**Background**

A maker of welding equipment sells from a catalogue to small fabrication shops. These shops weld the same brackets and frames in batches and can't find enough welders. The maker needs a six-axis arc welding robot arm, complete with wire feeder and torch. Its control cabinet and 350 A welding supply already exist.

**Goals**

- Reach 1,437 mm from the swivel axis to the wrist centre.
- Carry 6 kg, torch included, centred up to 100 mm ahead of the tool face and 60 mm off its axis. Carry 10 kg of feeder equipment on the arm as well.
- Turn at 200°/s or more in the three main axes and 380°/s in the wrist, and swing through at least 300° about the base.
- Repeat a position within ±0.1 mm.
- Put a changed torch back without reteaching the program.
- Feed 1.2 mm wire and carry 350 A.

**Constraints**

- Volume: 1,500 a year.
- Works cost: 13,000 euros or less with feeder and torch.
- Mass: 220 kg or less as delivered, for a 250 kg shop hoist.
- Supply: 200 V three-phase, with 3,450 W for all axis motors together. Cabinet cables end in MS plugs, sizes 36-10 (power) and 24-28 (signals).
- Mounting: four M16 bolts on a 300 mm square. Buyers' tables seldom have these holes, but can be drilled for M12 screws.
- Tool face: ISO 9409-1-50-4-M6.
- Mechanical end stops on the three main axes, able to stop the arm from full speed.
- Surroundings: spatter, grinding dust and electrical noise from the arc.

The maker has machining, sheet metal, painting and assembly shops. It buys from foundries, forges, moulders, extruders, gear cutters, platers, electronics assemblers and the usual catalogues.

The designer's answer:

**Torque, from the wire back to the floor**

1. **Wrist load.** The tool face lies 222 mm ahead of the wrist centre. The payload's 60 N therefore acts at √(322² + 60²) = 328 mm and gives 19.7 N·m. The wrist's own 3 kg or so, at 0.1 m, adds 3. J5 must hold 22.7 N·m, and so must J4 when the wrist is bent square. J6 holds 60 × 0.06 = 3.6 N·m.

2. **Wrist drives.** A 100 W motor through 80:1 gives 0.32 × 80 × 0.7 = 17.9 N·m, which is too little. J4 and J5 get 150 W motors, good for 26.9 N·m. J4's reducer limits it to 25. J6 needs only 100 W, and its reducer is rated 7 N·m.

3. **Shoulder and elbow.** With the arm stretched, the estimate is 404 N·m at J2 and 156 N·m at J3, still to be tested. At J2 a 1,000 W motor through 153:1 gives 3.2 × 153 × 0.8 = 392 N·m and fails. A 1,300 W motor gives 502, and the reducer's rating of 465 governs. J3 has 750 W through 121:1, limited by its reducer to 167 N·m. J1 lifts nothing. Its 1,000 W motor gives 309 N·m for acceleration.

4. **No counterweight.** Balancing J2 fully takes 404 / (9.81 × 0.4) = 103 kg at 0.4 m. Even half of that breaks the 220 kg limit, so the drive holds the arm alone.

**Cables that survive the swing**

5. **Hollow base joint.** A solid J1 reducer would leave the harness looping outside, in the spatter. A hollow cycloidal reducer lets it rise through a tube of 39 mm bore. The J1 motor therefore stands 99 mm off centre and drives a centre gear through a 21:78 tooth pair. The harness lies in a free loop inside the base, which winds with J1.

6. **Hollow roll drive.** J4's motor sits inside the elbow housing and turns a hollow shaft by belt. A strain wave unit at the forearm's nose carries the wrist. The wrist leads run through a 16 mm bore sleeve, and their plugs, 13 mm across corners, pass it one behind the other.

7. **Torch cable outside.** The cable is 42 mm thick. Taking it through the forearm would need reducers with more than twice J4's 20 mm bore, and the cost aim rules that out. It arches over the forearm instead. The price is an interlock: J5 stops at 75° toward the torch's side until J6 has turned the torch 35° aside.

**An arm that passes its own elbow**

8. **One-sided upper arm.** A fork round the elbow would need a second cheek and bearing. A single arm bowed outward clears the elbow and has room for a tunnel that guards the harness conduit. Six M14 bolts join it to J2's reducer. At 80 kN each and a friction of 0.15 they hold 6 × 80 × 0.15 × 39 mm = 2.8 kN·m against a peak of 1.03.

9. **Iron below, aluminium above.** Base and swivel body are cast iron. Upper arm, elbow, forearm, wrist fork and wrist body are A356. Iron in the elbow and forearm, roughly 8 kg in aluminium, would add at least 13.6 × 9.81 × 0.59 = 79 N·m at J2, where only 61 is spare. The aluminium castings need heat treatment to T6 for the reducer threads and the J3 stop, which the model doesn't specify yet.

10. **Stops.** At J1 a steel dog meets a 20 mm pin in a urethane sleeve. Peak torque puts 920 / 0.136 = 6.8 kN on it, 37 mm above its socket, which is about 323 MPa in 42CrMo4. J2 has dampers rated 115 J forward and 160 J backward. J3 has two hard buffers on a cast dog.

**Live metal and a repeatable wire tip**

11. **Feeder.** It stands on the elbow, close to the torch. Its frame is at welding voltage, so a 6 mm acetal plate and laminate bushes part it from the earthed bracket. The surface path is 6 mm inside the covered bush holes. In the open it is shortest at the lower front corner, about 10 mm round the plate's edge.

12. **Torch seat.** Dowels and diamond pins locate tool flange, bracket, shock sensor and clamp. A ceramic pin sets the torch's height and turn. The swan neck is bought and keyed.

**Making 1,500 a year**

- Large castings: sand cast. The arm's tunnel and the housings' rooms need sand cores anyway, and patterns cost far less than dies. Seats are machined afterwards, so walls carry 3 mm of stock there and 1.5° of draft.
- Motor hood, battery cover, rear cover, side covers and shaft guard: injection moulded in flame-retardant PC-ABS, shaped for two-part moulds.
- Motor caps: spun aluminium.
- Flat covers, sheet brackets and plates: laser cut, and bent where needed.
- Shafts, flanges and torch parts: turned. Clamps and feeder frame: milled from block.
- Bought: servo motors with brakes and absolute encoders, reducers, bearings, belts, seals, dampers, connectors, shock sensor and torch spares.

**Building and servicing it**

1. Join base, J1 reducer and swivel body. Lay the pedestal on its side and draw the harness up through J1.
2. Screw the floor plate to the table with eight M12, then dowel and bolt the base to it with four M16.
3. Fit the J1 motor, then J2's reducer and motor, then the upper arm.
4. Build elbow and forearm on the bench and bolt them on. Add the wrist fork.
5. Plug in the feeder's leads, fit the J4 motor and tension its belt, then plug in the wrist leads through the hand hole.
6. Close the arm's covers, then fit wrist, torch and feeder.
7. Master each axis with a gauge in its two 4 mm zero holes.

For service, belts slacken at slotted motor plates, grease ports are reached from outside (J1's outlet under the motor hood), and the wrist leads unplug at the elbow.

**Check against the brief**

- Reach: met, 160 + 590 + √(130² + 675²) = 1,437 mm.
- 6 kg payload: the wrist drives hold it on paper (22.7 of 25 N·m at J4, the tightest), but the torch cable's pull comes on top. To be tested there and at J2 and J3.
- 10 kg of feeder equipment: to be tested. J3 has only about 7% spare, and J2's rating falls to 412 N·m if its mean speed rises from 10 to 15 rpm.
- Speed: met at J1 (225°/s) and in the wrist (at least 425°/s). Missed near the ends of J2 and J3, which are slowed for their stops: J2 may reach 225°/s only between −30° and 95°. At that speed its motor turns at 37.5 × 153 = 5,738 of its 6,000 rpm. Once the stops take full speed, this limit can go, but the arm must still brake ahead of each end.
- Swing: met, 340° against 300°.
- Repeatability and torch exchange: to be tested.
- 1.2 mm wire and 350 A: the bought torch cable, swan neck and nozzle insulator are rated for 350 A. Feeding and the heating of the contact tip and our brass parts are to be tested.
- Mass: met by estimate, 170 + 20 (floor plate) + 5.5 (feeder and torch) = 195.5 kg.
- Motor power: met, 1,000 + 1,300 + 750 + 2 × 150 + 100 = 3,450 W.
- Mounting, tool face and cabinet plugs: met, with four M16 on a 300 mm square and a floor plate for M12 screws, four M6 and a 6 mm pin on a 50 mm circle, and MS sockets 36-10 and 24-28.
- Stops from full speed: missed. The stretched arm brings ½ × 63 kg·m² × 3.93² = 486 J to J2's 160 J damper. A safety board therefore holds J2 to 100°/s and J3 to 60°/s near their ends. A full-speed overrun at J1 bends the pin, which is then renewed. Before release, the stops of all three axes must be made to take full speed without overloading the arm or its reducers. The stroke and force of each, and the swing that they cost, have to be worked out.
- Spatter, dust and noise: a labyrinth at J1, covers and screened encoder leads are provided. To be tested.
- Cost: not costed. Parts and shop hours have to be priced against the 13,000 euros before release. The outside torch cable, sand patterns, flat covers and catalogue drives serve it.

With the elbow folded past about 70°, the bent wrist could brush the shoulder. The controller must therefore end J3's travel at 65°, 20° short of the 85° that the model still allows. There the wrist centre lies 404 mm from J2's axis. The tool face, 222 mm ahead of it, thus clears the shoulder drum's 102 mm radius by 80 mm. The torch doesn't: its nozzle ends about 250 mm beyond the tool face and can still strike the shoulder. The controller needs a keep-out zone for it, which has to be worked out before release. The drum's lifting eye reaches 177 mm from that axis, where the torch bracket could meet it, so it is unscrewed after hoisting.

Another weak spot remains: touch protection at the feeder is missed. Its bare frame may be touched only with the arc supply off. It needs an insulating cover before release. The cover must open, because the tension stud swings out by 122° and the pressure lever by 90° when wire is threaded. How it opens, how it is held without a screw that carries the voltage outside, and how the wire, the gas hose, the welding cable and the torch cable pass through it have to be worked out. The model doesn't have these changes yet: it still lacks the feeder's insulating cover, stops at J1, J2 and J3 that take full speed, the T6 treatment of the aluminium castings, and J3's limit of 65°.

design.py (build123d, millimetres) builds the pieces and their assembly, and ends with product, the parts list, where each made piece names the folder of its shop programs. Its other words: bodies: what moves as one, the first standing still; joins: how the copies of a body hold; joints: a tree, each at 0 in the pose drawn; stops: copies that meet at the end of a range; couples: gears, screws, belts and cables; followers: pushed along until they touch; springs: their two ends; cables: drawn only; order: each copy with the way it comes from, and how far; show: about six seconds of the product at work; stands: false if it is held, hung or bolted down; mounted: what a wall, door or bench holds; yearly: how many are made in a year; spec: the ratings, loads, sizes and flows of such a product; drives: what moves each axis; tools: tool points with their payload; unit: two parts of one bought reducer or screw; tolerances: datums, sizes and fits that matter, by piece. Part 1 of 6:

FILE: design.py
"""Six-axis arc welding robot: 6 kg payload, 1437 mm reach, with wire feeder and torch."""

import math
from collections import namedtuple
from functools import cache
from itertools import combinations

from build123d import *


# ---------------------------------------------------------------- how sizes are written down
# An outline is a list of corners (u, v) or (u, v, radius): (y, z) across X, (x, z) across Y, (x, y) across Z.
# A round profile is a list of (diameter, z) or (diameter, z, radius).
Side = namedtuple("Side", "plane out")
Cut = namedtuple("Cut", "kind name side spots d depth above core point", defaults=(0, 0, 0, 0, 140))
Turned = namedtuple("Turned", "outside inside chamfer", defaults=(0.5,))
Dowel = namedtuple("Dowel", "spots d length")
Motor = namedtuple("Motor", "square corner flange pcd bolt pilot pilot_l shaft shaft_l key stator brake_d brake encoder_d encoder plug")
Cycloid = namedtuple("Cycloid", "flange_d pcd bolts bolt pilot carrier proud flange_from flange_to length bore spots thread")
Wave = namedtuple("Wave", "flange_d flange_from flange_to pcd bolts bolt rear_d rear front_d front output_d output spots bore")
ACROSS = {"X": Plane.YZ, "Y": Plane.XZ, "Z": Plane.XY}
PITCH = {3: 0.5, 4: 0.7, 5: 0.8, 6: 1, 8: 1.25, 10: 1.5, 12: 1.75, 14: 2, 16: 2}
CLEAR = {3: 3.4, 4: 4.5, 5: 5.5, 6: 6.6, 8: 9, 10: 11, 12: 13.5, 14: 15, 16: 18}
CENTRE = [(0, 0)]


def across(axis, level):
    return ACROSS[axis].offset(-level if axis == "Y" else level)


def side(way, level):
    """The face that looks along way ("+X" ... "-Z") at that coordinate."""
    return Side(across(way[1], level), Vector(*[int(way[0] + "1") * (a == way[1]) for a in "XYZ"]))


def slant(at, out, x_dir):
    plane = Plane(at, x_dir, out)
    return Side(plane, plane.z_dir)


def radial(angle, radius, z):
    """The face that looks outward from the z axis at that angle."""
    out = Vector(1, 0, 0).rotate(Axis.Z, angle)
    return slant(out * radius + Vector(0, 0, z), out, (0, 0, 1))


def spot(face, at=(0, 0), rise=0):
    """A plane on a spot of a face, with z outward."""
    return Plane(face.plane.from_local_coords(at) + face.out * rise, face.plane.x_dir, face.out)


def ring(pcd, count, start=0, centre=(0, 0)):
    angles = [math.radians(start + 360 * k / count) for k in range(count)]
    return [(centre[0] + pcd / 2 * math.cos(a), centre[1] + pcd / 2 * math.sin(a)) for a in angles]


def four(u, v, centre=(0, 0)):
    return [(centre[0] + a * u, centre[1] + b * v) for a, b in ((1, 1), (-1, 1), (-1, -1), (1, -1))]


def moved(spots, by):
    return [(u + by[0], v + by[1]) for u, v in spots]


def oblong(u0, v0, u1, v1, r=0):
    return [(u0, v0, r), (u1, v0, r), (u1, v1, r), (u0, v1, r)]


def steps(z, *rounds):
    """A round profile from z upward through (diameter, length) steps."""
    profile = []
    for d, length in rounds:
        profile += [(d, z), (d, z + length)]
        z += length
    return profile


def tapped(name, face, spots, d, depth, pitch=None, above=0):
    """Tapped holes; core is the tap drill."""
    return Cut("tap", name, face, spots, d, depth, above, round(d - (pitch or PITCH[d]), 2))


def dowel_holes(face, dowel, at=(0, 0)):
    """Reamed holes for half of each dowel."""
    return Cut("ream", "dowels", face, moved(dowel.spots, at), dowel.d, dowel.length / 2 + 1)


def zero_hole(way, level, at):
    """Each axis has one on either link: at its zero they line up, and the two pins of the mastering gauge drop in"""
    return Cut("ream", "zero hole", side(way, level), [at], 4, 4, 1, point=118)


# ---------------------------------------------------------------- axes
SHOULDER_X, SHOULDER_Z, ARM_L, ELBOW_RISE, FOREARM_L = 160, 430, 590, 130, 675
POSE = {"J1": 85, "J2": 17, "J3": 33, "J4": -30, "J5": 23, "J6": -25}  # from arm upright, forearm square to it, wrist straight
TRAVEL = {"J1": (-170, 170), "J2": (-90, 155), "J3": (-180, 85), "J4": (-190, 190), "J5": (-120, 120), "J6": (-400, 400)}
# The upper arm's flat sides meet their buffers so many degrees past each end of the range
STOP_AT = {axis: (TRAVEL[axis][0] - over, TRAVEL[axis][1] + over) for axis, over in (("J2", 1), ("J3", 0.6))}
STOCK, DRAFT, LEAD_IN = 3, 1.5, 0.5  # castings: machining stock, draft in degrees, chamfer on every seat
PLAY = 0.04  # comes off every pilot
CIRCLED = 0.04  # more play on spigots, and on seats too large for the boring head, which an end mill circles
CORD, GLAND_DEPTH, GLAND_W = 2, 1.6, 2.7  # O-rings and their grooves: squeezed by a fifth
J2_SEAL, J3_SEAL, PORT_SEAL = 43, 30, 16  # bores of the O-rings round the carriers' openings, which keep grease from the bolt holes
WASHER = {4: (4.3, 9, 0.8), 6: (6.4, 12, 1.6), 10: (10.5, 20, 2), 14: (15, 28, 2.5), 16: (17, 30, 3)}  # ISO 7089, 300 HV: bore, outside, thickness
LID_T = 2  # flat covers of the hand holes
EDGE_BREAK = 0.3  # on cut edges that a hand meets
# Diamond pins, by their reamed H7 holes: the pressed shank (p6), the head across its lands (e7), and the width of a land
DIAMOND_SIZES = {4: (4.02, 3.97, 1), 5: (5.02, 4.97, 1), 6: (6.02, 5.97, 1), 8: (8.02, 7.97, 1.5), 12: (12.02, 11.96, 2.5)}

# ---------------------------------------------------------------- bought drives
J1_MOTOR = Motor(100, 132, 10, 115, 8, 95, 6, 19, 55, 6, 78, 84, 28, 56, 22, 16)  # 1000 W
J2_MOTOR = Motor(130, 165, 12, 145, 8, 110, 6, 22, 38, 6, 84, 96, 42, 56, 24, 14)  # 1300 W, 150 long
J3_MOTOR = Motor(80, 100, 8, 90, 5, 70, 5, 19, 35, 6, 70, 64, 35, 46, 21, 9)  # 750 W, 126 long
WRIST_MOTOR = Motor(40, 54, 6, 46, 4, 30, 2.5, 8, 25, 3, 64, 38, 30, 36, 20, 8)  # 150 W, for J4 and J5
J6_MOTOR = WRIST_MOTOR._replace(stator=51)  # 100 W
# These motors' shafts stand in their reducers' grease: a lip seal in the pilot keeps it from the winding and the dry brake
SEALED_MOTORS, MOTOR_SEAL_D, MOTOR_SEAL_W = {"J1": J1_MOTOR, "J2": J2_MOTOR, "J3": J3_MOTOR}, 32, 5
J1_GEAR = Cycloid(222, 208, 8, 8, 182, 160, 6, 26, 48, 68, 48, ring(132, 9), 10)  # hollow, RV-50C size
J2_GEAR = Cycloid(190, 175, 16, 8, 160, 135, 10, 18, 42, 76, 40, [(34, 0), (-34, 0), *four(30, 28)], 14)  # RV-40E size
J3_GEAR = Cycloid(145, 135, 16, 6, 124, 105, 8, 16, 36, 65, 28, [(24, 0), (-24, 0), *four(21, 20)], 10)  # RV-20E size
J4_GEAR = Wave(90, 0, 8, 82, 12, 3, 72, -14, 75, 20, 62, 28, ring(40, 8, 22.5), 20)  # hollow, size 20
J5_GEAR = Wave(79, -6, 0, 71, 6, 4, 79, -6, 63, 17, 38, 21, ring(27, 6), 0)  # size 17, with input shaft
J6_GEAR = Wave(73, 0, 7, 65, 6, 4, 38, -6, 56, 23, 31, 27, ring(23, 6), 0)  # size 14
OUTPUT_DOWEL = {"J1": Dowel([(-66, 0)], 8, 16), "J2": Dowel([(56, 0)], 8, 16), "J3": Dowel([(41, 0)], 6, 12), "J4": Dowel([(26, 0)], 4, 10),
                "J5": Dowel([(0, 13.5)], 3, 8), "J6": Dowel([(0, 11.5)], 3, 8)}  # one clocks each link on its reducer
RATIO = {"J1": 32.54, "J2": 153, "J3": 121, "J4": 50, "J5": 80, "J6": 50}
INPUT_GEAR_L, INPUT_HUB_D = {J2_MOTOR: 50, J3_MOTOR: 40}, {J2_MOTOR: 38, J3_MOTOR: 30}  # beyond the motor's shaft, and round it
BEARING_6806, BEARING_6811, BEARING_608 = (30, 42, 7), (55, 72, 9), (8, 22, 7)
MODULE, PINION_TEETH, WHEEL_TEETH, BACKLASH = 2, 21, 78, 0.12
BELT_PITCH, BELT_W, BELT_T, PITCH_LINE = 5, 9, 1.7, 0.57  # HTD 5M
PULLEY_TEETH, HUB_TEETH, GROOVE_W, GROOVE_DEPTH = 15, 24, 3.2, 2.2
PULLEY_D, HUB_D = (round(z * BELT_PITCH / math.pi - 2 * PITCH_LINE, 1) for z in (PULLEY_TEETH, HUB_TEETH))
PULLEY_RISE, PULLEY_SCREW, BELT_RISE = 6, 3.5, 15  # above the motor's flange
J4_CENTRES, J5_CENTRES = 55.8, 120  # belts 210 and 315 long

# ---------------------------------------------------------------- floor plate and base
ANCHORS = four(150, 150)  # four 18 holes on a 300 square, for M16
FLOOR_PLATE, PLATE_T = oblong(-190, -190, 190, 190, 30), 18
TABLE_SCREWS = Cut("countersink", "table screws", side("+Z", PLATE_T), four(165, 70) + four(70, 165), CLEAR[12], PLATE_T + 1,
                   core=27.5)  # eight ISO 10642 M12 hold the plate to the work table
FOOT_DOWEL = Dowel([(160, 112), (-160, -112)], 12, 24)  # the robot goes back on its plate where it stood
PUNCH_HOLES = Cut("drill", "punch holes", side("+Z", PLATE_T), FOOT_DOWEL.spots, 7, PLATE_T + 1)  # to drive the pins out
FLOOR_PLATE_CUTS = [tapped("anchor bolts", side("+Z", PLATE_T), ANCHORS, 16, PLATE_T + 4), TABLE_SCREWS,
                    PUNCH_HOLES, dowel_holes(side("+Z", PLATE_T), FOOT_DOWEL)]
FOOT_HALF, FOOT_TOP, ANCHOR_SEAT = 183, 40, 38
BASE_D, BASE_TOP, DECK_UNDER, WELL_Z, J1_Z = 346, 160, 94, 108, 110
RIM_LIP_D, RIM_LIP_H, RIM_GAP = 328, 7, 1.5  # a lip of the base stands up inside the swivel's skirt, as a labyrinth
BASE_DRUM = [(0, FOOT_TOP), (359, FOOT_TOP), (358, 48, 2), (352, 49), (BASE_D, BASE_TOP + STOCK), (RIM_LIP_D + 8, BASE_TOP + STOCK),
             (RIM_LIP_D + 6, BASE_TOP + RIM_LIP_H + STOCK), (320, BASE_TOP + RIM_LIP_H + STOCK), (316, WELL_Z, 6), (186, WELL_Z, 3),
             (182, J1_Z + 4, 2), (0, J1_Z + 4)]
BASE_ROOM = [(0, 0), (320, 0), (314, DECK_UNDER, 10), (0, DECK_UNDER)]
BOX_END, BOX_TOP, BOX_MID, BOX_WALL = -280, 150, 95, 10
BOX_PLAN = [(-62, 161), (BOX_END - 6, 88, 8), (BOX_END - 6, -88, 8), (-62, -161)]
BOX_MOUTH = oblong(-66, 61, 66, 129, 6)
ZERO_PAD = [(165, 140), (179, 140), (178, 158), (165, 158)]
ZERO_FACE = slant((0, 178.5, 149), (0, 18, 1), (-1, 0, 0))
ZERO_PLATE, ZERO_PLATE_SCREWS, ZERO_WINDOW = oblong(-34, -8, 34, 8, 2), [(-10, 0), (10, 0)], 7
J1_STOP_R, J1_STOP_Z, STOP_PIN_D, STOP_SOCKET, STOP_PIN_H, STOP_BOSS_UNDER, STOP_SLEEVE_D = 136, 112, 20, 32, 44, 70, 27
STOP_PIN = Turned(steps(-STOP_SOCKET, (STOP_PIN_D - 0.1, STOP_SOCKET + STOP_PIN_H)), [], 1)
STOP_PIN_TAP = tapped("stop screw", side("-Z", -STOP_SOCKET), CENTRE, 8, 13)
DOG_PLAN, DOG_SOCKET, DOG_H, DOG_PLAY = oblong(-J1_STOP_R - 13, -8, -J1_STOP_R + 13, 8, 4), 18, 16, 0.05
GAS_INLET_AT, GAS_INLET_Z, GAS_INLET_HOLES = (-240, 45), BOX_TOP - 2, [(-12, -24), (22, -24)]
PANEL, PANEL_T, GASKET_T, GASKET_GAP = oblong(-83, 46, 83, 144, 6), 3, 2, 1.6
PANEL_SCREWS = [(y, BOX_MID + z) for y in (-75, 0, 75) for z in (-41, 41)]
MOTOR_SOCKET = (-33, BOX_MID), 63.5, 57, 24.6  # MS3102 size 36: place, flange, shell, half hole pitch
SIGNAL_SOCKET = (33, BOX_MID), 44.5, 38, 17.5  # MS3102 size 24
BOARD_HALF, BOARD_HOLES, BOARD_T, STANDOFF_L = 30, four(25, 25), 1.6, 30
ENCODER_HEADERS, CABINET_HEADER, BATTERY_HEADER, HEADER_H = [(x, y) for y in (-15, 14) for x in (-18, 0, 18)], (0, 2), (-15, -23.5), 6
EARTH_AT, PANEL_EARTH_AT = [(-105, -30)], [(2.5, 80)]  # both seats, and the sockets' seats, are masked from the paint
CLIP_REACH, CLIP_BAND, CLIP_W, CLIP_T = 16, 2, 9, 1.5  # cable clamps: from the screw to the loop's bore, band with its lining, width, foot
BASE_CLIP_D, BASE_CLIP_AT, BASE_CLIP_Z = 25, (-125, 28), 84  # squeezes the whole harness, which is 26 across
_along = (Vector(*BOX_PLAN[1][:2]) - Vector(*BOX_PLAN[0])).normalized()
_out, _lean = Vector(_along.Y, -_along.X), math.tan(math.radians(DRAFT))
RATING_FACE = slant(Vector(*BOX_PLAN[0], FOOT_TOP) + _along * 85 + (Vector(0, 0, 1) - _out * _lean) * 66, _out + Vector(0, 0, _lean), _along)
RATING, RATING_T, RATING_SCREWS = oblong(-48, -27, 48, 27, 3), 1, four(43, 22)
TUBE_SEAT, TUBE_SCREWS, TUBE_GROOVE = DECK_UNDER + 2, ring(61, 3, 60), 19
CABLE_TUBE = Turned(steps(-5, (72, 5), (J1_GEAR.bore - PLAY, TUBE_GROOVE), (J1_GEAR.bore - 2 * GLAND_DEPTH, GLAND_W),
                          (J1_GEAR.bore - PLAY, 6 - GLAND_W), (45 - PLAY, 97)), [(43, -5), (39, -3), (39, 120.5), (42, 122)])
BASE_FIXTURE = Cut("drill", "fixture holes", side("+Z", J1_Z), ring(260, 4, 45), 7, 19)  # plugged after machining
WELL_DRAINS = [Cut("drill", "well drain", radial(angle, 175, WELL_Z + 3), CENTRE, 8, 26, 1, point=118) for angle in (275, 295)]
# J1's grease goes in through a rib under the reducer, rises through the reducer, and comes out on the swivel's deck
J1_INLET_ANGLE, J1_INLET_Z, J1_PORT_R = 260, 97, 66
J1_INLET_FACE, J1_PORT = radial(J1_INLET_ANGLE, 174.5, J1_INLET_Z), ring(2 * J1_PORT_R, 1, J1_INLET_ANGLE)
GREASE_RIB = [(3, -11), (-11, -9.5, 6), (-11, 9.5, 6), (3, 11)]
BASE_SIDE_HOLES = [tapped("rating plate screws", RATING_FACE, RATING_SCREWS, 3, 6.5), zero_hole("+Y", 178.4, (0, 150)),
                   tapped("zero plate screws", ZERO_FACE, ZERO_PLATE_SCREWS, 3, 6.5),
                   tapped("accessory holes", RATING_FACE, [(111, -36), (74, -56)], 8, 6),
                   *[tapped("accessory hole", side(way, 175.7), [(0, 61)], 5, 8, above=1) for way in ("+X", "+Y")], *WELL_DRAINS,
                   Cut("drill", "J1 grease way", J1_INLET_FACE, CENTRE, 9, 106, 1, point=118),
                   tapped("J1 grease inlet", J1_INLET_FACE, CENTRE, 10, 10, 1, above=1)]
BASE_CUTS = [
    Cut("face", "foot", side("-Z", PLATE_T), oblong(-190, -190, 190, 190), above=STOCK),
    Cut("pocket", "weep slot", side("-Z", PLATE_T), oblong(-8, -195, 8, -148, 7), 0, 3),
    Cut("bore", "anchor holes", side("-Z", PLATE_T), ANCHORS, CLEAR[16], 25),
    dowel_holes(side("-Z", PLATE_T), FOOT_DOWEL),
    Cut("spotface", "carrier bolt seats", side("-Z", TUBE_SEAT), J1_GEAR.spots, 20, above=3),
    Cut("bore", "cable tube seat", side("-Z", TUBE_SEAT), CENTRE, 76, above=3),
    tapped("cable tube screws", side("-Z", TUBE_SEAT), TUBE_SCREWS, 5, 8),
    Cut("spotface", "earth seat", side("-Z", TUBE_SEAT), EARTH_AT, 20, above=3),
    tapped("earth screw", side("-Z", TUBE_SEAT), EARTH_AT, 4, 7),
    Cut("spotface", "harness clamp seat", side("-Z", BASE_CLIP_Z), [BASE_CLIP_AT], 28, above=STOCK),
    tapped("harness clamp screw", side("-Z", BASE_CLIP_Z), [BASE_CLIP_AT], 5, 11),
    Cut("spotface", "stop screw seat", side("-Z", STOP_BOSS_UNDER), [(J1_STOP_R, 0)], 20, above=STOCK),
    Cut("groove", "lip", side("+Z", BASE_TOP + RIM_LIP_H), CENTRE, RIM_LIP_D + 18, above=STOCK, core=RIM_LIP_D - 22),
    Cut("groove", "rim", side("+Z", BASE_TOP), CENTRE, RIM_LIP_D + 40, above=RIM_LIP_H, core=RIM_LIP_D),
    Cut("seat", "J1 carrier seat", side("+Z", J1_Z + 4), CENTRE, J1_GEAR.carrier + CIRCLED, 4),
    Cut("bore", "cable tube way", side("+Z", J1_Z), CENTRE, J1_GEAR.bore + 1, 17),
    Cut("drill", "carrier bolts", side("+Z", J1_Z), J1_GEAR.spots, CLEAR[10], 17),
    dowel_holes(side("+Z", J1_Z), OUTPUT_DOWEL["J1"]),
    Cut("bore", "port seal recess", side("+Z", J1_Z), J1_PORT, PORT_SEAL + 2 * CORD, GLAND_DEPTH),
    Cut("drill", "J1 grease riser", side("+Z", J1_Z), J1_PORT, 10, 15),
    Cut("spotface", "anchor seats", side("+Z", ANCHOR_SEAT), ANCHORS, 32, above=3),
    Cut("spotface", "stop seat", side("+Z", J1_STOP_Z), [(J1_STOP_R, 0)], 32, above=STOCK),
    Cut("spotface", "stop pin socket", side("+Z", J1_STOP_Z), [(J1_STOP_R, 0)], STOP_PIN_D, STOP_SOCKET),
    Cut("drill", "stop screw", side("+Z", J1_STOP_Z - STOP_SOCKET), [(J1_STOP_R, 0)], CLEAR[8], 11),
    Cut("pocket", "gas inlet seat", side("+Z", GAS_INLET_Z), oblong(-300, 8, -198, 72, 11), above=3),
    Cut("drill", "gas way", side("+Z", GAS_INLET_Z), [GAS_INLET_AT], 15, 11),
    tapped("gas inlet screws", side("+Z", GAS_INLET_Z), moved(GAS_INLET_HOLES, GAS_INLET_AT), 5, 11),
    Cut("face", "connector face", side("-X", BOX_END), oblong(-100, 22, 100, 155), above=6),
    tapped("connector plate screws", side("-X", BOX_END), PANEL_SCREWS, 5, 10)]

# ---------------------------------------------------------------- swivel body
SKIRT_D, SKIRT_Z, ROOF_Z, ROOF_T, DECK_Z, DECK_EDGE = 340, 163, 206, 12, 245, -39
DOME_X, DOME = -20, [(0, 150), (420, 150), (420, 210), (215, 282, 60), (0, 294)]
DOME_ROOM = [(0, ROOF_Z + ROOF_T), (306, ROOF_Z + ROOF_T, 6), (306, 238, 6), (212, 271, 50), (0, 283)]
ROOM_PLAN = [(-26, -72, 8), (12, -72, 12), (12, -170), (170, -170), (170, 170), (12, 170), (12, 82, 12), (-26, 82, 8)]
SKIRT_LUG = [(112, -120), (133, -118), (159, -82), (152, -66)]
SHOULDER, DRUM_FACE, DRUM_END, ARM_INNER, ARM_OUTER = (SHOULDER_X, SHOULDER_Z), -54, 105, -64, -95
DRUM = [(0, DRUM_FACE), (202, DRUM_FACE, 2), (205, 0), (199, DRUM_END + STOCK), (0, DRUM_END + STOCK)]
J2_Y, J2_MOTOR_Y = DRUM_FACE - J2_GEAR.flange_from, 24
DRUM_ROOM = [(0, -70), (185, -70), (185, -33, 3), (154, -33, 3), (154, 10, 4), (104, 10, 3), (104, 27, 3), (172, 27, 2), (172, 120),
             (0, 120)]
COLUMN_Y, COLUMN = (-25, 98), [(205, 10, 162, 138), (260, 22, 177, 166), (315, 40, 203, 196), (370, 66, 232, 228),
                               (425, 76, 244, 240)]  # z, rear, front, front at the far side
HUMP_AT, HUMP = (58, 256), [(0, -74), (92, -74, 24), (104, 0), (0, 0)]
GLAND_AT, GLAND_Z = (85, -110), 280
GLAND_BOSS = [(66, -137, 26), (115, -137, 26), (102, -30), (20, -30)]
J2_BUFFER_D, J2_BUFFER_L, J2_BUFFER_FOOT, J2_STOP_TILT = 40, 35, 6, 28
J2_STRIKE = (64.5, -114, 168)  # the spot of the upper arm's flat side that meets the buffer squarely, one degree past the range
_aim = Vector(1, 0, 0).rotate(Axis.Y, -J2_STOP_TILT)
J2_STOP_FACE = slant((Pos(SHOULDER_X, 0, SHOULDER_Z) * Rot(0, STOP_AT["J2"][1], 0) * Pos(J2_STRIKE)).position - _aim * J2_BUFFER_L, _aim, (0, 1, 0))
# Backward, the arm's other side comes down on a larger damper, which stands on a cast boss behind the conduit
J2_REAR_D, J2_REAR_L, J2_REAR_AT, J2_REAR_Z = 45, 55, (25, -110), 304.5
DRUM_PAD_X, DRUM_PAD_Y, DRUM_PAD_Z = 262, -37, 397
SWIVEL_LID, SWIVEL_LID_Z, SWIVEL_LID_SCREWS = oblong(-36, -69, 24, 63, 4), 298, four(21, 60, (-6, -3))
SWIVEL_HAND_HOLE = oblong(-26, -56, 14, 50, 8)  # over the cable tube, where the harness branches
# The clamps squeeze the arm's leads, 21 across, and the swivel's, 17 across: bore, screw, and the way from it to the loop
SWIVEL_CLIP_Z, ARM_CLIP, DRIVE_CLIP = 229, (20, (4, -45), 38), (16, (-11, 41), -15)
POSTS, POST_L = [(-54, -77), (-54, 108)], 152
# It is hoisted by three legs of 1 m or more, on the two posts and an eye on the drum, with J2 at -35 and J3 at -45 degrees.
# Its centre of mass then lies between the three, and each leg pulls within 3 degrees of its eye's plane. The drum's eye is unscrewed
# afterwards if the arm is to fold past 75 degrees of J3 with J2 behind -50
DRUM_EYE, DRUM_EYE_Z, EYE_TURNS = (115, -18), 546, (35, 100, 175)
# The centre gear's hub runs in the reducer below, and its neck in a ball bearing in the roof, under the lip seal. That bearing is
# pressed on at the bench, with the hub on the anvil; the gear is then dropped into the reducer, and the roof shuts it in
CENTRE_HUB_D, CENTRE_HUB_DEPTH = 70, 18
CENTRE_BEARING_Z, LIP_SEAL_D, LIP_SEAL_Z, ROOF_BOSS_D, ROOF_BOSS_TOP = 201, 55, 211, 92, 222
# The seat's shoulder meets the outer ring only, and leaves the gear end play; a relief clears the turning inner ring
CENTRE_END_PLAY, CENTRE_RELIEF_D = 0.3, 67
CENTRE_SHOULDER_Z = CENTRE_BEARING_Z + BEARING_6811[2] + CENTRE_END_PLAY
J1_MOTOR_AT, J1_RING_Z = (-MODULE * (PINION_TEETH + WHEEL_TEETH) / 2, 0), J1_Z + J1_GEAR.flange_to
J1_SEAT_DEPTH = 24  # the case's seat runs out into the pinion's cored pocket, and leaves no ledge under the gears
J1_OUTLET = [(-54, 62)]
J2_GREASE_FACE, J2_GREASE = side("-X", SHOULDER_X - 102), [(8, SHOULDER_Z)]  # opens into the gear room, behind the reducer's case
HOOD_PLAN, HOOD_H, HOOD_WALL = [(-161, -62, 24), (-40, -62, 10), (-40, 92, 10), (-161, 92, 50)], 158, 3
HOOD_SLOPE = [(-175, 94), (-88, 170), (-175, 170)]
HOOD_RELIEF, HOOD_LEDGE = [(-170, 38), (-30, 157), (-30, 170), (-170, 170)], 2.5  # the near wall steps back above a slanting ledge
HOOD_FLANK_Y = HOOD_PLAN[0][1] + HOOD_LEDGE
HOOD_UPPER_PLAN = [*[(x, HOOD_FLANK_Y, 0.9 * r) for x, _, r in HOOD_PLAN[:2]], *HOOD_PLAN[2:]]  # the inside follows it above the ledge
LUG_TIP = 6  # a moulded lug ends so far beyond its screw
HOOD_SCREWS, HOOD_WAY = [(-80, -69), (-124, -69), (-82, 99)], (60, 262)
SHELF, SHELF_T, SHELF_DROP, SHELF_SCREWS = (-215, -168, -69, -79), 4, 31, [(-79, -137), (-98, -127)]
BATTERY_AT, BATTERY_PLAN, BATTERY_H = (-114, -99), oblong(-30, -18, 30, 18, 6), 62
BATTERY_SCREWS, BATTERY_LUG_T, BATTERY_CROWN, BATTERY_LEDGE_Z = [(-37, 0), (37, 0)], 4, oblong(-28, -16, 28, 16, 6), 56
SHELF_TAPS = moved(BATTERY_SCREWS, BATTERY_AT)
BATTERY_LEAD_X = -104
COUPLER_AT, COUPLER_SCREWS = (-164, 228), [(-32, 0), (32, 0)]
SHOULDER_CAP_SCREWS, ELBOW_CAP_SCREWS = ring(186, 6, 30), ring(125, 4, 45)
FIXTURE_HOLES = [(-125, 66), (-95, -100), (-60, 135)]  # plugged after machining
SWIVEL_FIXTURE = [Cut("drill", "plug seats", side("+Z", DECK_Z), FIXTURE_HOLES, 20, 6, 8, point=118),
                  Cut("drill", "fixture holes", side("+Z", DECK_Z - 6), FIXTURE_HOLES, 7, 38)]
SWIVEL_CUTS = [
    Cut("bore", "J1 case face", side("-Z", J1_RING_Z), CENTRE, 310, above=STOCK, core=170),
    Cut("seat", "J1 case seat", side("-Z", J1_RING_Z), CENTRE, J1_GEAR.pilot + CIRCLED, J1_SEAT_DEPTH, core=174),
    tapped("J1 case bolts", side("-Z", J1_RING_Z), ring(J1_GEAR.pcd, J1_GEAR.bolts, 22.5), 8, 16),
    Cut("pocket", "stop dog socket", side("-Z", J1_RING_Z), DOG_PLAN, 0, DOG_SOCKET),
    tapped("stop dog screw", side("-Z", J1_RING_Z + DOG_SOCKET), [(-J1_STOP_R, 0)], 6, 13),
    Cut("groove", "labyrinth", side("-Z", SKIRT_Z), CENTRE, RIM_LIP_D + 2 * RIM_GAP, BASE_TOP + RIM_LIP_H + RIM_GAP - SKIRT_Z, 1,
        RIM_LIP_D + 2 * RIM_GAP - 20),
    Cut("bore", "roof boss", side("-Z", CENTRE_BEARING_Z), CENTRE, ROOF_BOSS_D + 6, above=STOCK),
    Cut("seat", "centre bearing seat", side("-Z", CENTRE_BEARING_Z), CENTRE, BEARING_6811[1], CENTRE_SHOULDER_Z - CENTRE_BEARING_Z),
    Cut("bore", "inner ring relief", side("-Z", CENTRE_SHOULDER_Z), CENTRE, CENTRE_RELIEF_D, LIP_SEAL_Z - CENTRE_SHOULDER_Z),
    Cut("seat", "lip seal seat", side("-Z", LIP_SEAL_Z), CENTRE, LIP_SEAL_D, 8),
    Cut("bore", "cable tube way", side("-Z", LIP_SEAL_Z + 8), CENTRE, 50, 4),
    Cut("face", "motor deck", side("+Z", DECK_Z), oblong(-175, -172, DECK_EDGE, 172), above=7),
    Cut("seat", "J1 motor seat", side("+Z", DECK_Z), [J1_MOTOR_AT], J1_MOTOR.pilot, 8),
    Cut("bore", "pinion way", side("+Z", DECK_Z - 8), [J1_MOTOR_AT], 52, 32),
    tapped("J1 motor bolts", side("+Z", DECK_Z), ring(J1_MOTOR.pcd, 4, 45, J1_MOTOR_AT), 8, 18),
    tapped("hood screws", side("+Z", DECK_Z), HOOD_SCREWS, 5, 11),
    tapped("cable bracket screws", side("+Z", DECK_Z), SHELF_SCREWS, 6, 12),
    Cut("drill", "room for a screw's tip", side("+Z", DECK_Z), SHELF_TAPS[1:], 5, 2),
    tapped("J1 grease outlet", side("+Z", DECK_Z), J1_OUTLET, 10, 10, 1),
    Cut("drill", "J1 grease way", side("+Z", DECK_Z), J1_OUTLET, 8, 41),
    tapped("lifting posts", side("+Z", DECK_Z), POSTS, 12, 22),
    Cut("bore", "gland seat", side("+Z", GLAND_Z), [GLAND_AT], 64, above=28),
    tapped("conduit gland", side("+Z", GLAND_Z), [GLAND_AT], 36, 15, 1.5),
    Cut("pocket", "hand hole face", side("+Z", SWIVEL_LID_Z), oblong(-40, -72, 28, 66, 11), above=STOCK),
    Cut("bore", "rear stop seat", side("+Z", J2_REAR_Z), [J2_REAR_AT], J2_REAR_D + 4, above=STOCK),
    tapped("rear stop screw", side("+Z", J2_REAR_Z), [J2_REAR_AT], 8, 17),
    Cut("face", "eye seat", side("+Z", DRUM_EYE_Z), four(22, 24, DRUM_EYE), above=STOCK),
    Cut("bore", "J2 flange recess", side("-Y", DRUM_FACE), [SHOULDER], J2_GEAR.flange_d + 1, 24, core=150),
    Cut("seat", "J2 case seat", side("-Y", J2_Y + J2_GEAR.flange_to), [SHOULDER], J2_GEAR.pilot + CIRCLED, 36, core=150),
    tapped("J2 case bolts", side("-Y", J2_Y + J2_GEAR.flange_to), ring(J2_GEAR.pcd, J2_GEAR.bolts, 0, SHOULDER), 8, 19),
    Cut("bore", "cap face", side("+Y", DRUM_END), [SHOULDER], 206, above=STOCK, core=166),
    Cut("bore", "J2 motor face", side("+Y", J2_MOTOR_Y), [SHOULDER], 168, above=STOCK + 1, core=100),
    Cut("seat", "J2 motor seat", side("+Y", J2_MOTOR_Y), [SHOULDER], J2_MOTOR.pilot + CIRCLED, 8, core=100),
    tapped("J2 motor bolts", side("+Y", J2_MOTOR_Y), ring(J2_MOTOR.pcd, 4, 45, SHOULDER), 8, 17),
    tapped("cap screws", side("+Y", DRUM_END), moved(SHOULDER_CAP_SCREWS, SHOULDER), 5, 11)]
HOOD_WAY_CUT = Cut("drill", "cable way to the J1 motor", side("-X", DECK_EDGE), [HOOD_WAY], 30, 18, point=118)  # passes the motor's plug
COLUMN_HOLE_FACE = slant((189.4, -15, 291), (10, -3, -5), (1, 0, 2))  # square to the column's round corner
SWIVEL_SIDE_HOLES = [
    HOOD_WAY_CUT,
    tapped("J2 grease port", J2_GREASE_FACE, J2_GREASE, 10, 10, 1, above=1),
    Cut("drill", "J2 grease way", J2_GREASE_FACE, J2_GREASE, 6, 34, point=118),
    zero_hole("-X", SHOULDER_X - 102, (-20, SHOULDER_Z)), zero_hole("+Y", SKIRT_D / 2, (0, 172)),
    tapped("hand hole screws", side("+Z", SWIVEL_LID_Z), SWIVEL_LID_SCREWS, 4, 10),
    tapped("harness clamp screws", side("+Z", SWIVEL_CLIP_Z), [ARM_CLIP[1], DRIVE_CLIP[1]], 5, 11),
    tapped("stop screw", J2_STOP_FACE, CENTRE, 8, 17),
    tapped("drum eye", side("+Z", DRUM_EYE_Z), [DRUM_EYE], 12, 23.5),
    tapped("pad hole", side("+X", DRUM_PAD_X), [(-18, 414)], 5, 8),
    tapped("accessory hole", COLUMN_HOLE_FACE, CENTRE, 5, 6, above=1)]
PINION_Z, PINION_FACE, WHEEL_FACE, PINION_SCREW = 183, 18, 14, 38
PINION = Turned(steps(0, (MODULE * (PINION_TEETH + 2), PINION_FACE), (34, 34)), steps(0, (J1_MOTOR.shaft, 52)))
POST = Turned(steps(-18, (12, 14), (9.4, 4), (28, POST_L)), [], 1)
POST_TAP = tapped("eye bolt", side("+Z", POST_L), CENTRE, 12, 24)
CAP_T = 2
SHOULDER_CAP = [(0, 73), (82, 73, 10), (170, 0, 5), (198, 0)]  # inside of the spun cap
ELBOW_CAP = [(0, 84), (70, 84, 8), (106, 38, 12), (110, 0, 3), (134, 0)]

# ---------------------------------------------------------------- upper arm: z along it, bowed outward to clear the elbow
ARM_BOSSES = ((0, 160), (ARM_L, 128))
# The wall thickens toward the scoops and the tunnel is arched, so that J1's and J2's peak torques stay under 50 MPa
ARM_WALLS, TUNNEL_FLOOR_R, TUNNEL_ARCH_R = (16, 16, 15, 11, 8, 9, 13, 14, 14), 4, 20
ARM_ROWS = [  # z, half width, inner face, crease, half width of the ridge, ridge
    (0, 78, -66, -92, 68, -150), (75, 72, -77, -110, 56, -179), (148, 66, -92, -125, 47, -199), (222, 61, -102, -134, 43, -209),
    (295, 58, -107, -138, 42, -212),
    (368, 55, -105, -135, 41, -210), (442, 54, -93, -123, 41, -202), (515, 57, -73, -103, 47, -183), (ARM_L, 62, -66, -90, 56, -150)]
ARM_SCOOPS = [[(-97, -100), (-97, 4, 90), (-189, 170, 20), (-270, 192), (-270, -100)],
              [(-97, 690), (-97, 586, 50), (-184, 457, 20), (-270, 432), (-270, 690)]]
ARM_DIMPLES = [(63, oblong(-141, 103, -115, 123, 9)), (50, oblong(-139, 480, -119, 506, 9))]  # floor x, outline
SADDLES = [(-52, (-166, 195)), (-46, (-166, 425))]  # seat x, (y, z)
J2_PORTS, J3_PORTS = [(0, 46), (0, -46)], [(0, 35), (0, -35)]
J3_Y = DRUM_FACE - J3_GEAR.flange_from
ARM_TOP = (0, ARM_L)
ARM_CUTS = [
    Cut("bore", "shoulder face", side("+Y", ARM_INNER), CENTRE, 166, above=STOCK),
    Cut("seat", "J2 carrier seat", side("+Y", ARM_INNER), CENTRE, J2_GEAR.carrier + CIRCLED, ARM_INNER - J2_Y),
    Cut("bore", "elbow face", side("+Y", ARM_INNER), [ARM_TOP], 128, above=STOCK),
    Cut("seat", "J3 carrier seat", side("+Y", ARM_INNER), [ARM_TOP], J3_GEAR.carrier + CIRCLED, ARM_INNER - J3_Y),
    dowel_holes(side("+Y", J2_Y), OUTPUT_DOWEL["J2"]), dowel_holes(side("+Y", J3_Y), OUTPUT_DOWEL["J3"], ARM_TOP),
    *[Cut("bore", name, side("+Y", y), spots, bore + 2 * CORD, GLAND_DEPTH) for name, y, spots, bore in (
        ("J2 seal recess", J2_Y, CENTRE, J2_SEAL), ("J3 seal recess", J3_Y, [ARM_TOP], J3_SEAL),
        ("port seal recesses", J2_Y, J2_PORTS, PORT_SEAL), ("port seal recesses", J3_Y, moved(J3_PORTS, ARM_TOP), PORT_SEAL))],
    Cut("bore", "shoulder bolt seat", side("-Y", ARM_OUTER), CENTRE, 112, above=STOCK),
    Cut("bore", "elbow bolt seat", side("-Y", ARM_OUTER), [ARM_TOP], 86, above=STOCK),
    Cut("drill", "shoulder bolts", side("-Y", ARM_OUTER), J2_GEAR.spots, CLEAR[14], 24),
    Cut("drill", "elbow bolts", side("-Y", ARM_OUTER), moved(J3_GEAR.spots, ARM_TOP), CLEAR[10], 26),
    tapped("grease ports", side("-Y", ARM_OUTER), J2_PORTS + moved(J3_PORTS, ARM_TOP), 10, 28, 1),
    *[Cut("spotface", "saddle seat", side("-X", x), [at], 20, above=6) for x, at in SADDLES],
    *[tapped("saddle screw", side("-X", x), [at], 4, 16) for x, at in SADDLES]]
ARM_ZERO_HOLES = [zero_hole("-X", -d / 2, (-80, z)) for z, d in ARM_BOSSES]

# ---------------------------------------------------------------- elbow housing: x along the forearm, origin on J3
ELBOW_REAR, ELBOW_FRONT, ELBOW_TOP, ELBOW_FAR, ELBOW_WALL, J3_MOTOR_Y, J3_CAP_Y = 10, 170, 222, 56, 7, 12, 58
ELBOW_ROWS = [(ELBOW_REAR - STOCK, -57, 202, -37, 36, 202, 66), (56, -70, 196, -54, 31, 198, 66), (68, -100, 180, -65, 30, 197, 66),
              (ELBOW_FRONT + STOCK, -100, 180, -65, 18, 188, 74)]  # x, near side, its upper edge, top from, top to, far upper edge, underside
ELBOW_DRUM = [(0, DRUM_FACE), (157, DRUM_FACE, 2), (160, 0), (136, J3_CAP_Y + STOCK), (0, J3_CAP_Y + STOCK)]
ELBOW_DRUM_ROOM = [(0, -70), (140, -70), (140, -37, 3), (118, -37, 3), (118, -1, 3), (64, -1, 3), (64, 15, 3), (108, 15, 2), (108, 75),
                   (0, 75)]
ELBOW_WEB = [(-52, 44, -58, 136), (0, 46, -60, 139), (52, 36, -48, 96)]  # y, where it leaves the drum, where it meets the box
COLLAR_FACE = slant((92, -103, 134), (0, -1, -1), (1, 0, 0))
PLUG_FACE = slant((118, -83.6, 200.7), (0, -44, 35), (1, 0, 0))
# J3's stop: a cast dog under the conduit collar carries two hard urethane buffers. The upper arm's rear side meets one squarely, and
# its front side the other. The safety board holds J3 to a ramp that ends at 60 degrees a second at the buffers, and cuts the drives
# and closes the brakes above it
J3_BUFFER_D, J3_BUFFER_L, J3_BUFFER_FOOT = 30, 16, 5
J3_STRIKE, ARM_TAPER = (56.5, -92, -85), 3  # that spot of the arm's front side, from J3, and the side's slant there
J3_DOG, J3_DOG_Y, COLLAR_ROOM_D = [(74.5, 69, 3), (107, 64.5, 3), (107, 118), (74.5, 118)], (-108, -45), 68
# A pad inside thickens the wall under the dog, and ties it to the collar's boss
J3_DOG_PAD, J3_DOG_PAD_X = [(-100, 141), (-39, 80, 8), (-39, -60), (-100, -60)], (50, 142)
J3_STOP_FACES = [slant(Vector(hand * J3_STRIKE[0], *J3_STRIKE[1:]).rotate(Axis.Y, -angle) - aim * J3_BUFFER_L, aim, (0, 1, 0))
                 for hand, angle in zip((-1, 1), STOP_AT["J3"]) for aim in [Vector(-hand, 0, 0).rotate(Axis.Y, hand * ARM_TAPER - angle)]]
ACCESS_LID, ACCESS_HOLE, ACCESS_LID_SCREWS, ACCESS_PLUG_D = oblong(-47, -22, 47, 22, 9), oblong(-32, -15, 32, 15, 8), four(39, 14), 20
HAND_LID, HAND_LID_Y, HAND_LID_SCREWS = oblong(22, 85, 134, 167, 7), 54, four(50, 35, (78, 126))  # on the far side
HAND_HOLE, HAND_RIM_Y = oblong(46, 94, 124, 158, 6), 45  # reaches the wrist plugs, the J4 motor's plugs and the gas union
PLUG_BRACKET, PLUG_BRACKET_Y, PLUG_BRACKET_T, PLUG_BRACKET_H = (34, 96, 61, 153), 50, 1.5, 31  # foot from, to, in x and z
PLUG_BRACKET_SCREWS, WRIST_PLUG_Y, PLUG_EAR = [(40, 108), (40, 141)], 33, 2
# The eared sockets end the harness. The wrist's leads end in plain plugs, 13 across corners, which pass the sleeve and the bulkhead
# one behind the other: drawn back through the bulkhead, they free the J4 belt
POWER_PLUG, ENCODER_PLUG = ((105, 119), 10, 8), ((132, 145), 10, 7)  # z for J5 and J6, width, height over the latch
SOCKET_WALL, SOCKET_FRONT, SOCKET_REAR, PLUG_NOSE, PLUG_REAR = 1, 18, 6, 5, 12  # along x from the bracket's leg
SENSOR_LEAD_AT, FEEDER_LEADS_AT, GAS_UNION_AT = (-80, 150), [(x, 178) for x in (50, 72, 94)], (145, 112)
# The leads of feeder and shock sensor plug into couplings in the wall, and the harness plugs into these from inside
WALL_COUPLING_L, WALL_HEXAGON, LEAD_STUB, LEAD_PLUG_D, LEAD_EXIT = 16, 4, 6, 10, (17, 0, 12)
REAR_OUTLINE = [(-55, 84, 8), (55, 84, 8), (55, 200, 14), (36, 221, 14), (-36, 221, 14), (-55, 200, 14)]
REAR_MOUTH = [(-41, 102, 10), (41, 102, 10), (41, 182, 10), (26, 210, 6), (-26, 210, 6), (-41, 182, 10)]
BULKHEAD_SCREWS, REAR_COVER_SCREWS = [(42, 95), (-42, 95), (46, 193), (-46, 193)], four(49, 28, (0, 140))
REAR_COVER_ROWS, COVER_WALL, COVER_SEAT = [(0, 0), (32, 2), (48, 7), (55, 13)], 2.5, 4  # height, inset
FLANGE_BOLTS, FOREARM_PILOT = four(43, 43), 80
FOREARM_DOWEL, BULKHEAD_DOWEL = Dowel([(25, -43)], 6, 12), Dowel([(24, 93), (-48, 140)], 5, 16)
FEEDER_BRACKET_SCREWS = [(40, -34), (78, -34), (116, -34)]

ELBOW_CUTS = [
    Cut("bore", "J3 flange recess", side("-Y", DRUM_FACE), CENTRE, J3_GEAR.flange_d + 1, 20, core=114),
    Cut("seat", "J3 case seat", side("-Y", J3_Y + J3_GEAR.flange_to), CENTRE, J3_GEAR.pilot + CIRCLED, 31, core=114),
    tapped("J3 case bolts", side("-Y", J3_Y + J3_GEAR.flange_to), ring(J3_GEAR.pcd, J3_GEAR.bolts), 6, 13),
    Cut("bore", "cap face", side("+Y", J3_CAP_Y), CENTRE, 142, above=STOCK, core=102),
    Cut("bore", "J3 motor face", side("+Y", J3_MOTOR_Y), CENTRE, 104, above=STOCK + 1, core=60),
    Cut("seat", "J3 motor seat", side("+Y", J3_MOTOR_Y), CENTRE, J3_MOTOR.pilot, 7, core=60),
    tapped("J3 motor bolts", side("+Y", J3_MOTOR_Y), ring(J3_MOTOR.pcd, 4, 45), 5, 15),
    tapped("cap screws", side("+Y", J3_CAP_Y), ELBOW_CAP_SCREWS, 4, 10),
    Cut("pocket", "hand hole face", side("+Y", HAND_LID_Y), oblong(21, 84, 135, 168, 7), above=STOCK),
    Cut("pocket", "hand hole", side("+Y", HAND_LID_Y), HAND_HOLE, 0, HAND_LID_Y - HAND_RIM_Y + 1),
    Cut("pocket", "plug bracket seat", side("+Y", HAND_LID_Y), oblong(33, 95, 68, 154, 4), 0, HAND_LID_Y - PLUG_BRACKET_Y),
    tapped("hand hole screws", side("+Y", HAND_LID_Y), HAND_LID_SCREWS, 4, 11),
    tapped("plug bracket screws", side("+Y", PLUG_BRACKET_Y), PLUG_BRACKET_SCREWS, 3, 7),
    tapped("lead couplings and gas union", side("+Y", ELBOW_FAR), [*FEEDER_LEADS_AT, GAS_UNION_AT], 12, 10, 1.5),
    Cut("face", "forearm face", side("+X", ELBOW_FRONT), oblong(-105, 60, 62, 232), above=STOCK),
    Cut("seat", "forearm seat", side("+X", ELBOW_FRONT), [(0, ELBOW_RISE)], FOREARM_PILOT, 6, core=70),
    tapped("forearm bolts", side("+X", ELBOW_FRONT), moved(FLANGE_BOLTS, (0, ELBOW_RISE)), 8, 19),
    dowel_holes(side("+X", ELBOW_FRONT), FOREARM_DOWEL, (0, ELBOW_RISE)),
    tapped("sensor lead coupling", side("+X", ELBOW_FRONT), [SENSOR_LEAD_AT], 12, 19, 1.5),
    Cut("face", "feeder face", side("+Z", ELBOW_TOP), oblong(0, -80, 180, 45), above=4),
    tapped("feeder bracket screws", side("+Z", ELBOW_TOP), FEEDER_BRACKET_SCREWS, 6, 13),
    Cut("pocket", "bulkhead face", side("-X", ELBOW_REAR), oblong(-72, 82, 72, 240, 11), above=STOCK),
    tapped("bulkhead screws", side("-X", ELBOW_REAR), BULKHEAD_SCREWS, 5, 16),
    dowel_holes(side("-X", ELBOW_REAR), BULKHEAD_DOWEL),
    Cut("bore", "collar seat", COLLAR_FACE, CENTRE, 66, above=16),
    tapped("conduit collar", COLLAR_FACE, CENTRE, 36, 26, 1.5),
    *[Cut("spotface", "stop seat", face, CENTRE, J3_BUFFER_D + 2, above=2 * STOCK) for face in J3_STOP_FACES],
    *[tapped("stop screw", face, CENTRE, 5, 13) for face in J3_STOP_FACES]]
_radial = Vector(1, 0, 0).rotate(Axis.Y, 20)
ELBOW_SIDE_HOLES = [tapped("access cover screws", PLUG_FACE, ACCESS_LID_SCREWS, 4, 9), zero_hole("-X", -79.4, (-22, 0)),
                    tapped("accessory hole", slant(_radial * 79.7 + Vector(0, -11, 0), _radial, (0, 1, 0)), CENTRE, 5, 7),
                    tapped("accessory hole", side("-Y", ELBOW_WEB[0][0]), [(80, 26)], 4, 4)]

# ---------------------------------------------------------------- forearm tube and roll drive: origin on the forearm's line, over J3
FLANGE_HALF, FLANGE_FRONT, NOSE_X, J4_X = 52, 192, 481, 458
SCALLOP_D, SCALLOP_BREAK = 21, 0.5  # the flange's bolt seats, and what they leave of its cast corner chamfers
FOREARM_ROWS = [(188, 50, 4.5), (237, 48, 2.9), (286, 47, 2.15), (335, 46.5, 2), (384, 47.5, 2), (433, 49, 2),
                (NOSE_X + STOCK, 50, 2)]  # x, half size, fullness
FOREARM_ROOM = [(0, 150), (68, 150), (68, 190), (82, 215), (82, 425), (66, 440), (66, J4_X + STOCK, 2), (86, J4_X + STOCK, 2), (86, 500),
                (0, 500)]
BLISTER = [(392, 3, 45), (408, 14, 52), (424, 19, 55), (440, 20, 56), (456, 19, 56), (472, 12, 53)]  # x, half width, top
FOREARM_CUTS = [
    Cut("bore", "pilot end", side("-X", ELBOW_FRONT - 4), CENTRE, 160, above=STOCK, core=62),
    Cut("spigot", "pilot and flange face", side("-X", ELBOW_FRONT - 4), CENTRE, 160, 4, core=FOREARM_PILOT - PLAY - CIRCLED),
    Cut("drill", "flange bolts", side("-X", ELBOW_FRONT), FLANGE_BOLTS, CLEAR[8], 25),
    dowel_holes(side("-X", ELBOW_FRONT), FOREARM_DOWEL),
    Cut("bore", "nose face", side("+X", NOSE_X), CENTRE, 110, above=STOCK, core=80),
    Cut("bore", "J4 flange recess", side("+X", NOSE_X), CENTRE, J4_GEAR.flange_d + 1, NOSE_X - J4_X, core=62),
    Cut("seat", "J4 gear seat", side("+X", J4_X), CENTRE, J4_GEAR.rear_d, 16, core=62),
    tapped("J4 gear screws", side("+X", J4_X), ring(J4_GEAR.pcd, J4_GEAR.bolts), 3, 10),
    Cut("spotface", "bolt scallops", side("+X", FLANGE_FRONT), FLANGE_BOLTS, SCALLOP_D, above=90)]
FOREARM_ZERO_HOLE = zero_hole("-Z", -49.9, (440, 0))
J4_MOTOR_AT, BULKHEAD_WAY, BULKHEAD_WAY_D = (0, ELBOW_RISE + J4_CENTRES), (33, ELBOW_RISE - 6), 18
WELD_CLIP_AT = [(ELBOW_REAR / 2, 181)]  # on the bulkhead's near edge: J3 bends the welding cable here, and not at its lug
MOTOR_PLATE, MOTOR_PLATE_T, MOTOR_PLATE_SLOTS, SLOT_L = oblong(-22, -35, 22, 35, 4), 4, four(10, 28), 9
J4_PLATE_SCREWS = moved([(v, u) for u, v in MOTOR_PLATE_SLOTS], J4_MOTOR_AT)
BULKHEAD_CUTS = [
    Cut("bore", "hub way", side("-X", 0), [(0, ELBOW_RISE)], 38, ELBOW_REAR + 0.5),
    Cut("seat", "bearing seat", side("-X", 0), [(0, ELBOW_RISE)], BEARING_6806[1] - 0.02, 8, core=38),
    Cut("pocket", "motor window", side("-X", 0), oblong(-23, 154.5, 23, 210, 4), 0, ELBOW_REAR + 0.5),
    Cut("drill", "way of the wrist leads", side("-X", 0), [BULKHEAD_WAY], BULKHEAD_WAY_D, ELBOW_REAR + 0.5),
    dowel_holes(side("-X", 0), BULKHEAD_DOWEL)._replace(depth=ELBOW_REAR + 0.5),
    Cut("drill", "bulkhead screws", side("-X", 0), BULKHEAD_SCREWS, CLEAR[5], 11),
    tapped("motor plate and cover screws", side("-X", 0), J4_PLATE_SCREWS + REAR_COVER_SCREWS, 4, 12)]
WELD_CLIP_TAP = tapped("welding cable clamp", side("-Y", REAR_OUTLINE[0][0]), WELD_CLIP_AT, 5, 12)
SHAFT_D, SHAFT_BORE, SHAFT_FROM, SHAFT_TO = 25, 20, -21, 420
COUPLING_D, COUPLING_HUB, COUPLING_GAP, COUPLING_SCREW_AT = 56, 20, 3, (20, 6)
ROLL_SHAFT = Turned([*steps(SHAFT_FROM, (SHAFT_D - PLAY, 32)), (26, SHAFT_FROM + 34), (26, SHAFT_TO - COUPLING_HUB - 2),
                     *steps(SHAFT_TO - COUPLING_HUB, (SHAFT_D - PLAY, COUPLING_HUB))], steps(SHAFT_FROM, (SHAFT_BORE, SHAFT_TO - SHAFT_FROM)), 0.8)
SLEEVE_D, SLEEVE_BORE, SLEEVE_FROM, SLEEVE_TO = 18, 16, -26, 494
CABLE_SLEEVE = Turned([(SLEEVE_D - 0.8, SLEEVE_FROM), (SLEEVE_D, SLEEVE_FROM + 2), (SLEEVE_D, SLEEVE_TO)],
                      steps(SLEEVE_FROM, (SLEEVE_BORE, SLEEVE_TO - SLEEVE_FROM)), 0.4)  # its coned end finds the bush
HUB, HUB_TEETH_FROM, HUB_SCREW = Turned(steps(-9, (30.01, 8), (33, 2), (42, 12), (HUB_D, 12)), steps(-9, (SHAFT_D, 32.3), (20, 1.7)),
                                        0.4), 13, 7
SLEEVE_BUSH = Turned(steps(-10, (19.8, 10), (24, 2)), steps(-10, (SLEEVE_D + 0.2, 12)), 0.3)  # shut in by the pulley's lip
# A fixed tube keeps the leads off the roll shaft: the forearm's pilot traps its flange, and its tip lies in the bulkhead
GUARD_WALL, GUARD_FLANGE_T, GUARD_L, GUARD_ROOT_D, GUARD_TIP_D = 2, 1.8, 157.3, 41, 37.6
GUARD_FLAT_Y = 1.5 - FOREARM_PILOT / 2  # a flat on the flange's rim takes the gate, so that its vestige clears the seat

# ---------------------------------------------------------------- wrist fork and wrist: origin at the wrist centre
FORK_REAR, FORK_HALF, FORK_GAP, FORK_WEB, FORK_SEAT = NOSE_X + 1 - FOREARM_L, 55, 39, -78, -179
FORK_ROWS = [(FORK_REAR - STOCK, 50, 50, 2), (-183, 55, 50.6, 2.3), (-170, 65, 51.2, 3), (-157, 72, 51.5, 3.9), (-144, 74, 51.5, 4.4),
             (-131, 74, 51.5, 4.5)]  # x, half width, half height, fullness
FORK_SIDE = [(-210, -72), (48.5, -43.5, 48.2), (48.5, 43.5, 48.2), (-210, 72)]
FORK_ROOM, FORK_WINDOWS = oblong(-176, -43, -88, 43, 14), (oblong(-152, -23, -96, 23, 4), oblong(-166, -23, -96, 23, 8))
SIDE_COVER = [(-170, -47, 30), (47, -47, 46.5), (47, 47, 46.5), (-170, 47, 30)]
SIDE_COVER_ROWS, SIDE_COVER_SCREWS = [(0, 0), (7, 1), (13, 5), (19, 13), (22, 22)], [(-155, 31), (-155, -31), (-44, 40), (-44, -40)]
J5_Y, J5_MOTOR_Y, J5_MOTOR_AT = -45, -46, (-J5_CENTRES, 0)
RETAINER, RETAINER_SCREWS = (87, 68, 1.5), ring(80, 3)
FORK_CUTS = [
    Cut("face", "belt side", side("-Y", -FORK_HALF), oblong(-190, -56, 55, 56), above=STOCK),
    Cut("bore", "J5 flange recess", side("-Y", -FORK_HALF), CENTRE, J5_GEAR.flange_d + 1, FORK_HALF + J5_Y, core=54),
    Cut("seat", "J5 gear seat", side("-Y", J5_Y), CENTRE, J5_GEAR.front_d, 11, core=54),
    tapped("J5 gear screws", side("-Y", J5_Y), ring(J5_GEAR.pcd, J5_GEAR.bolts), 4, 8),
    Cut("pocket", "motor plate recess", side("-Y", -FORK_HALF), oblong(-146, -37, -94, 37, 5), 0, FORK_HALF + J5_MOTOR_Y),
    tapped("motor plate screws", side("-Y", J5_MOTOR_Y), moved(MOTOR_PLATE_SLOTS, J5_MOTOR_AT), 4, 13),
    tapped("cover screws", side("-Y", -FORK_HALF), SIDE_COVER_SCREWS, 4, 10),
    Cut("face", "cable side", side("+Y", FORK_HALF), oblong(-190, -56, 55, 56), above=STOCK),
    Cut("bore", "journal way", side("+Y", FORK_HALF), CENTRE, 67, 21, core=54),
    Cut("seat", "bearing seat", side("+Y", FORK_HALF), CENTRE, BEARING_6811[1], BEARING_6811[2], core=67),
    tapped("retainer screws", side("+Y", FORK_HALF), RETAINER_SCREWS, 3, 8),
    tapped("cover screws", side("+Y", FORK_HALF), SIDE_COVER_SCREWS, 4, 10),
    Cut("bore", "roll face", side("-X", FORK_REAR), CENTRE, 110, above=STOCK),
    Cut("seat", "J4 output seat", side("-X", FORK_REAR), CENTRE, J4_GEAR.output_d, 4),
    Cut("drill", "J4 output screws", side("-X", FORK_REAR + 4), J4_GEAR.spots, CLEAR[4], 14),
    dowel_holes(side("-X", FORK_REAR + 4), OUTPUT_DOWEL["J4"]),
    Cut("drill", "cable sleeve", side("-X", FORK_REAR + 4), CENTRE, SLEEVE_D + 0.1, 14),
    Cut("spotface", "driver way and screw seat", side("+X", FORK_SEAT), CENTRE, 50, above=FORK_WEB - FORK_SEAT + 2)]
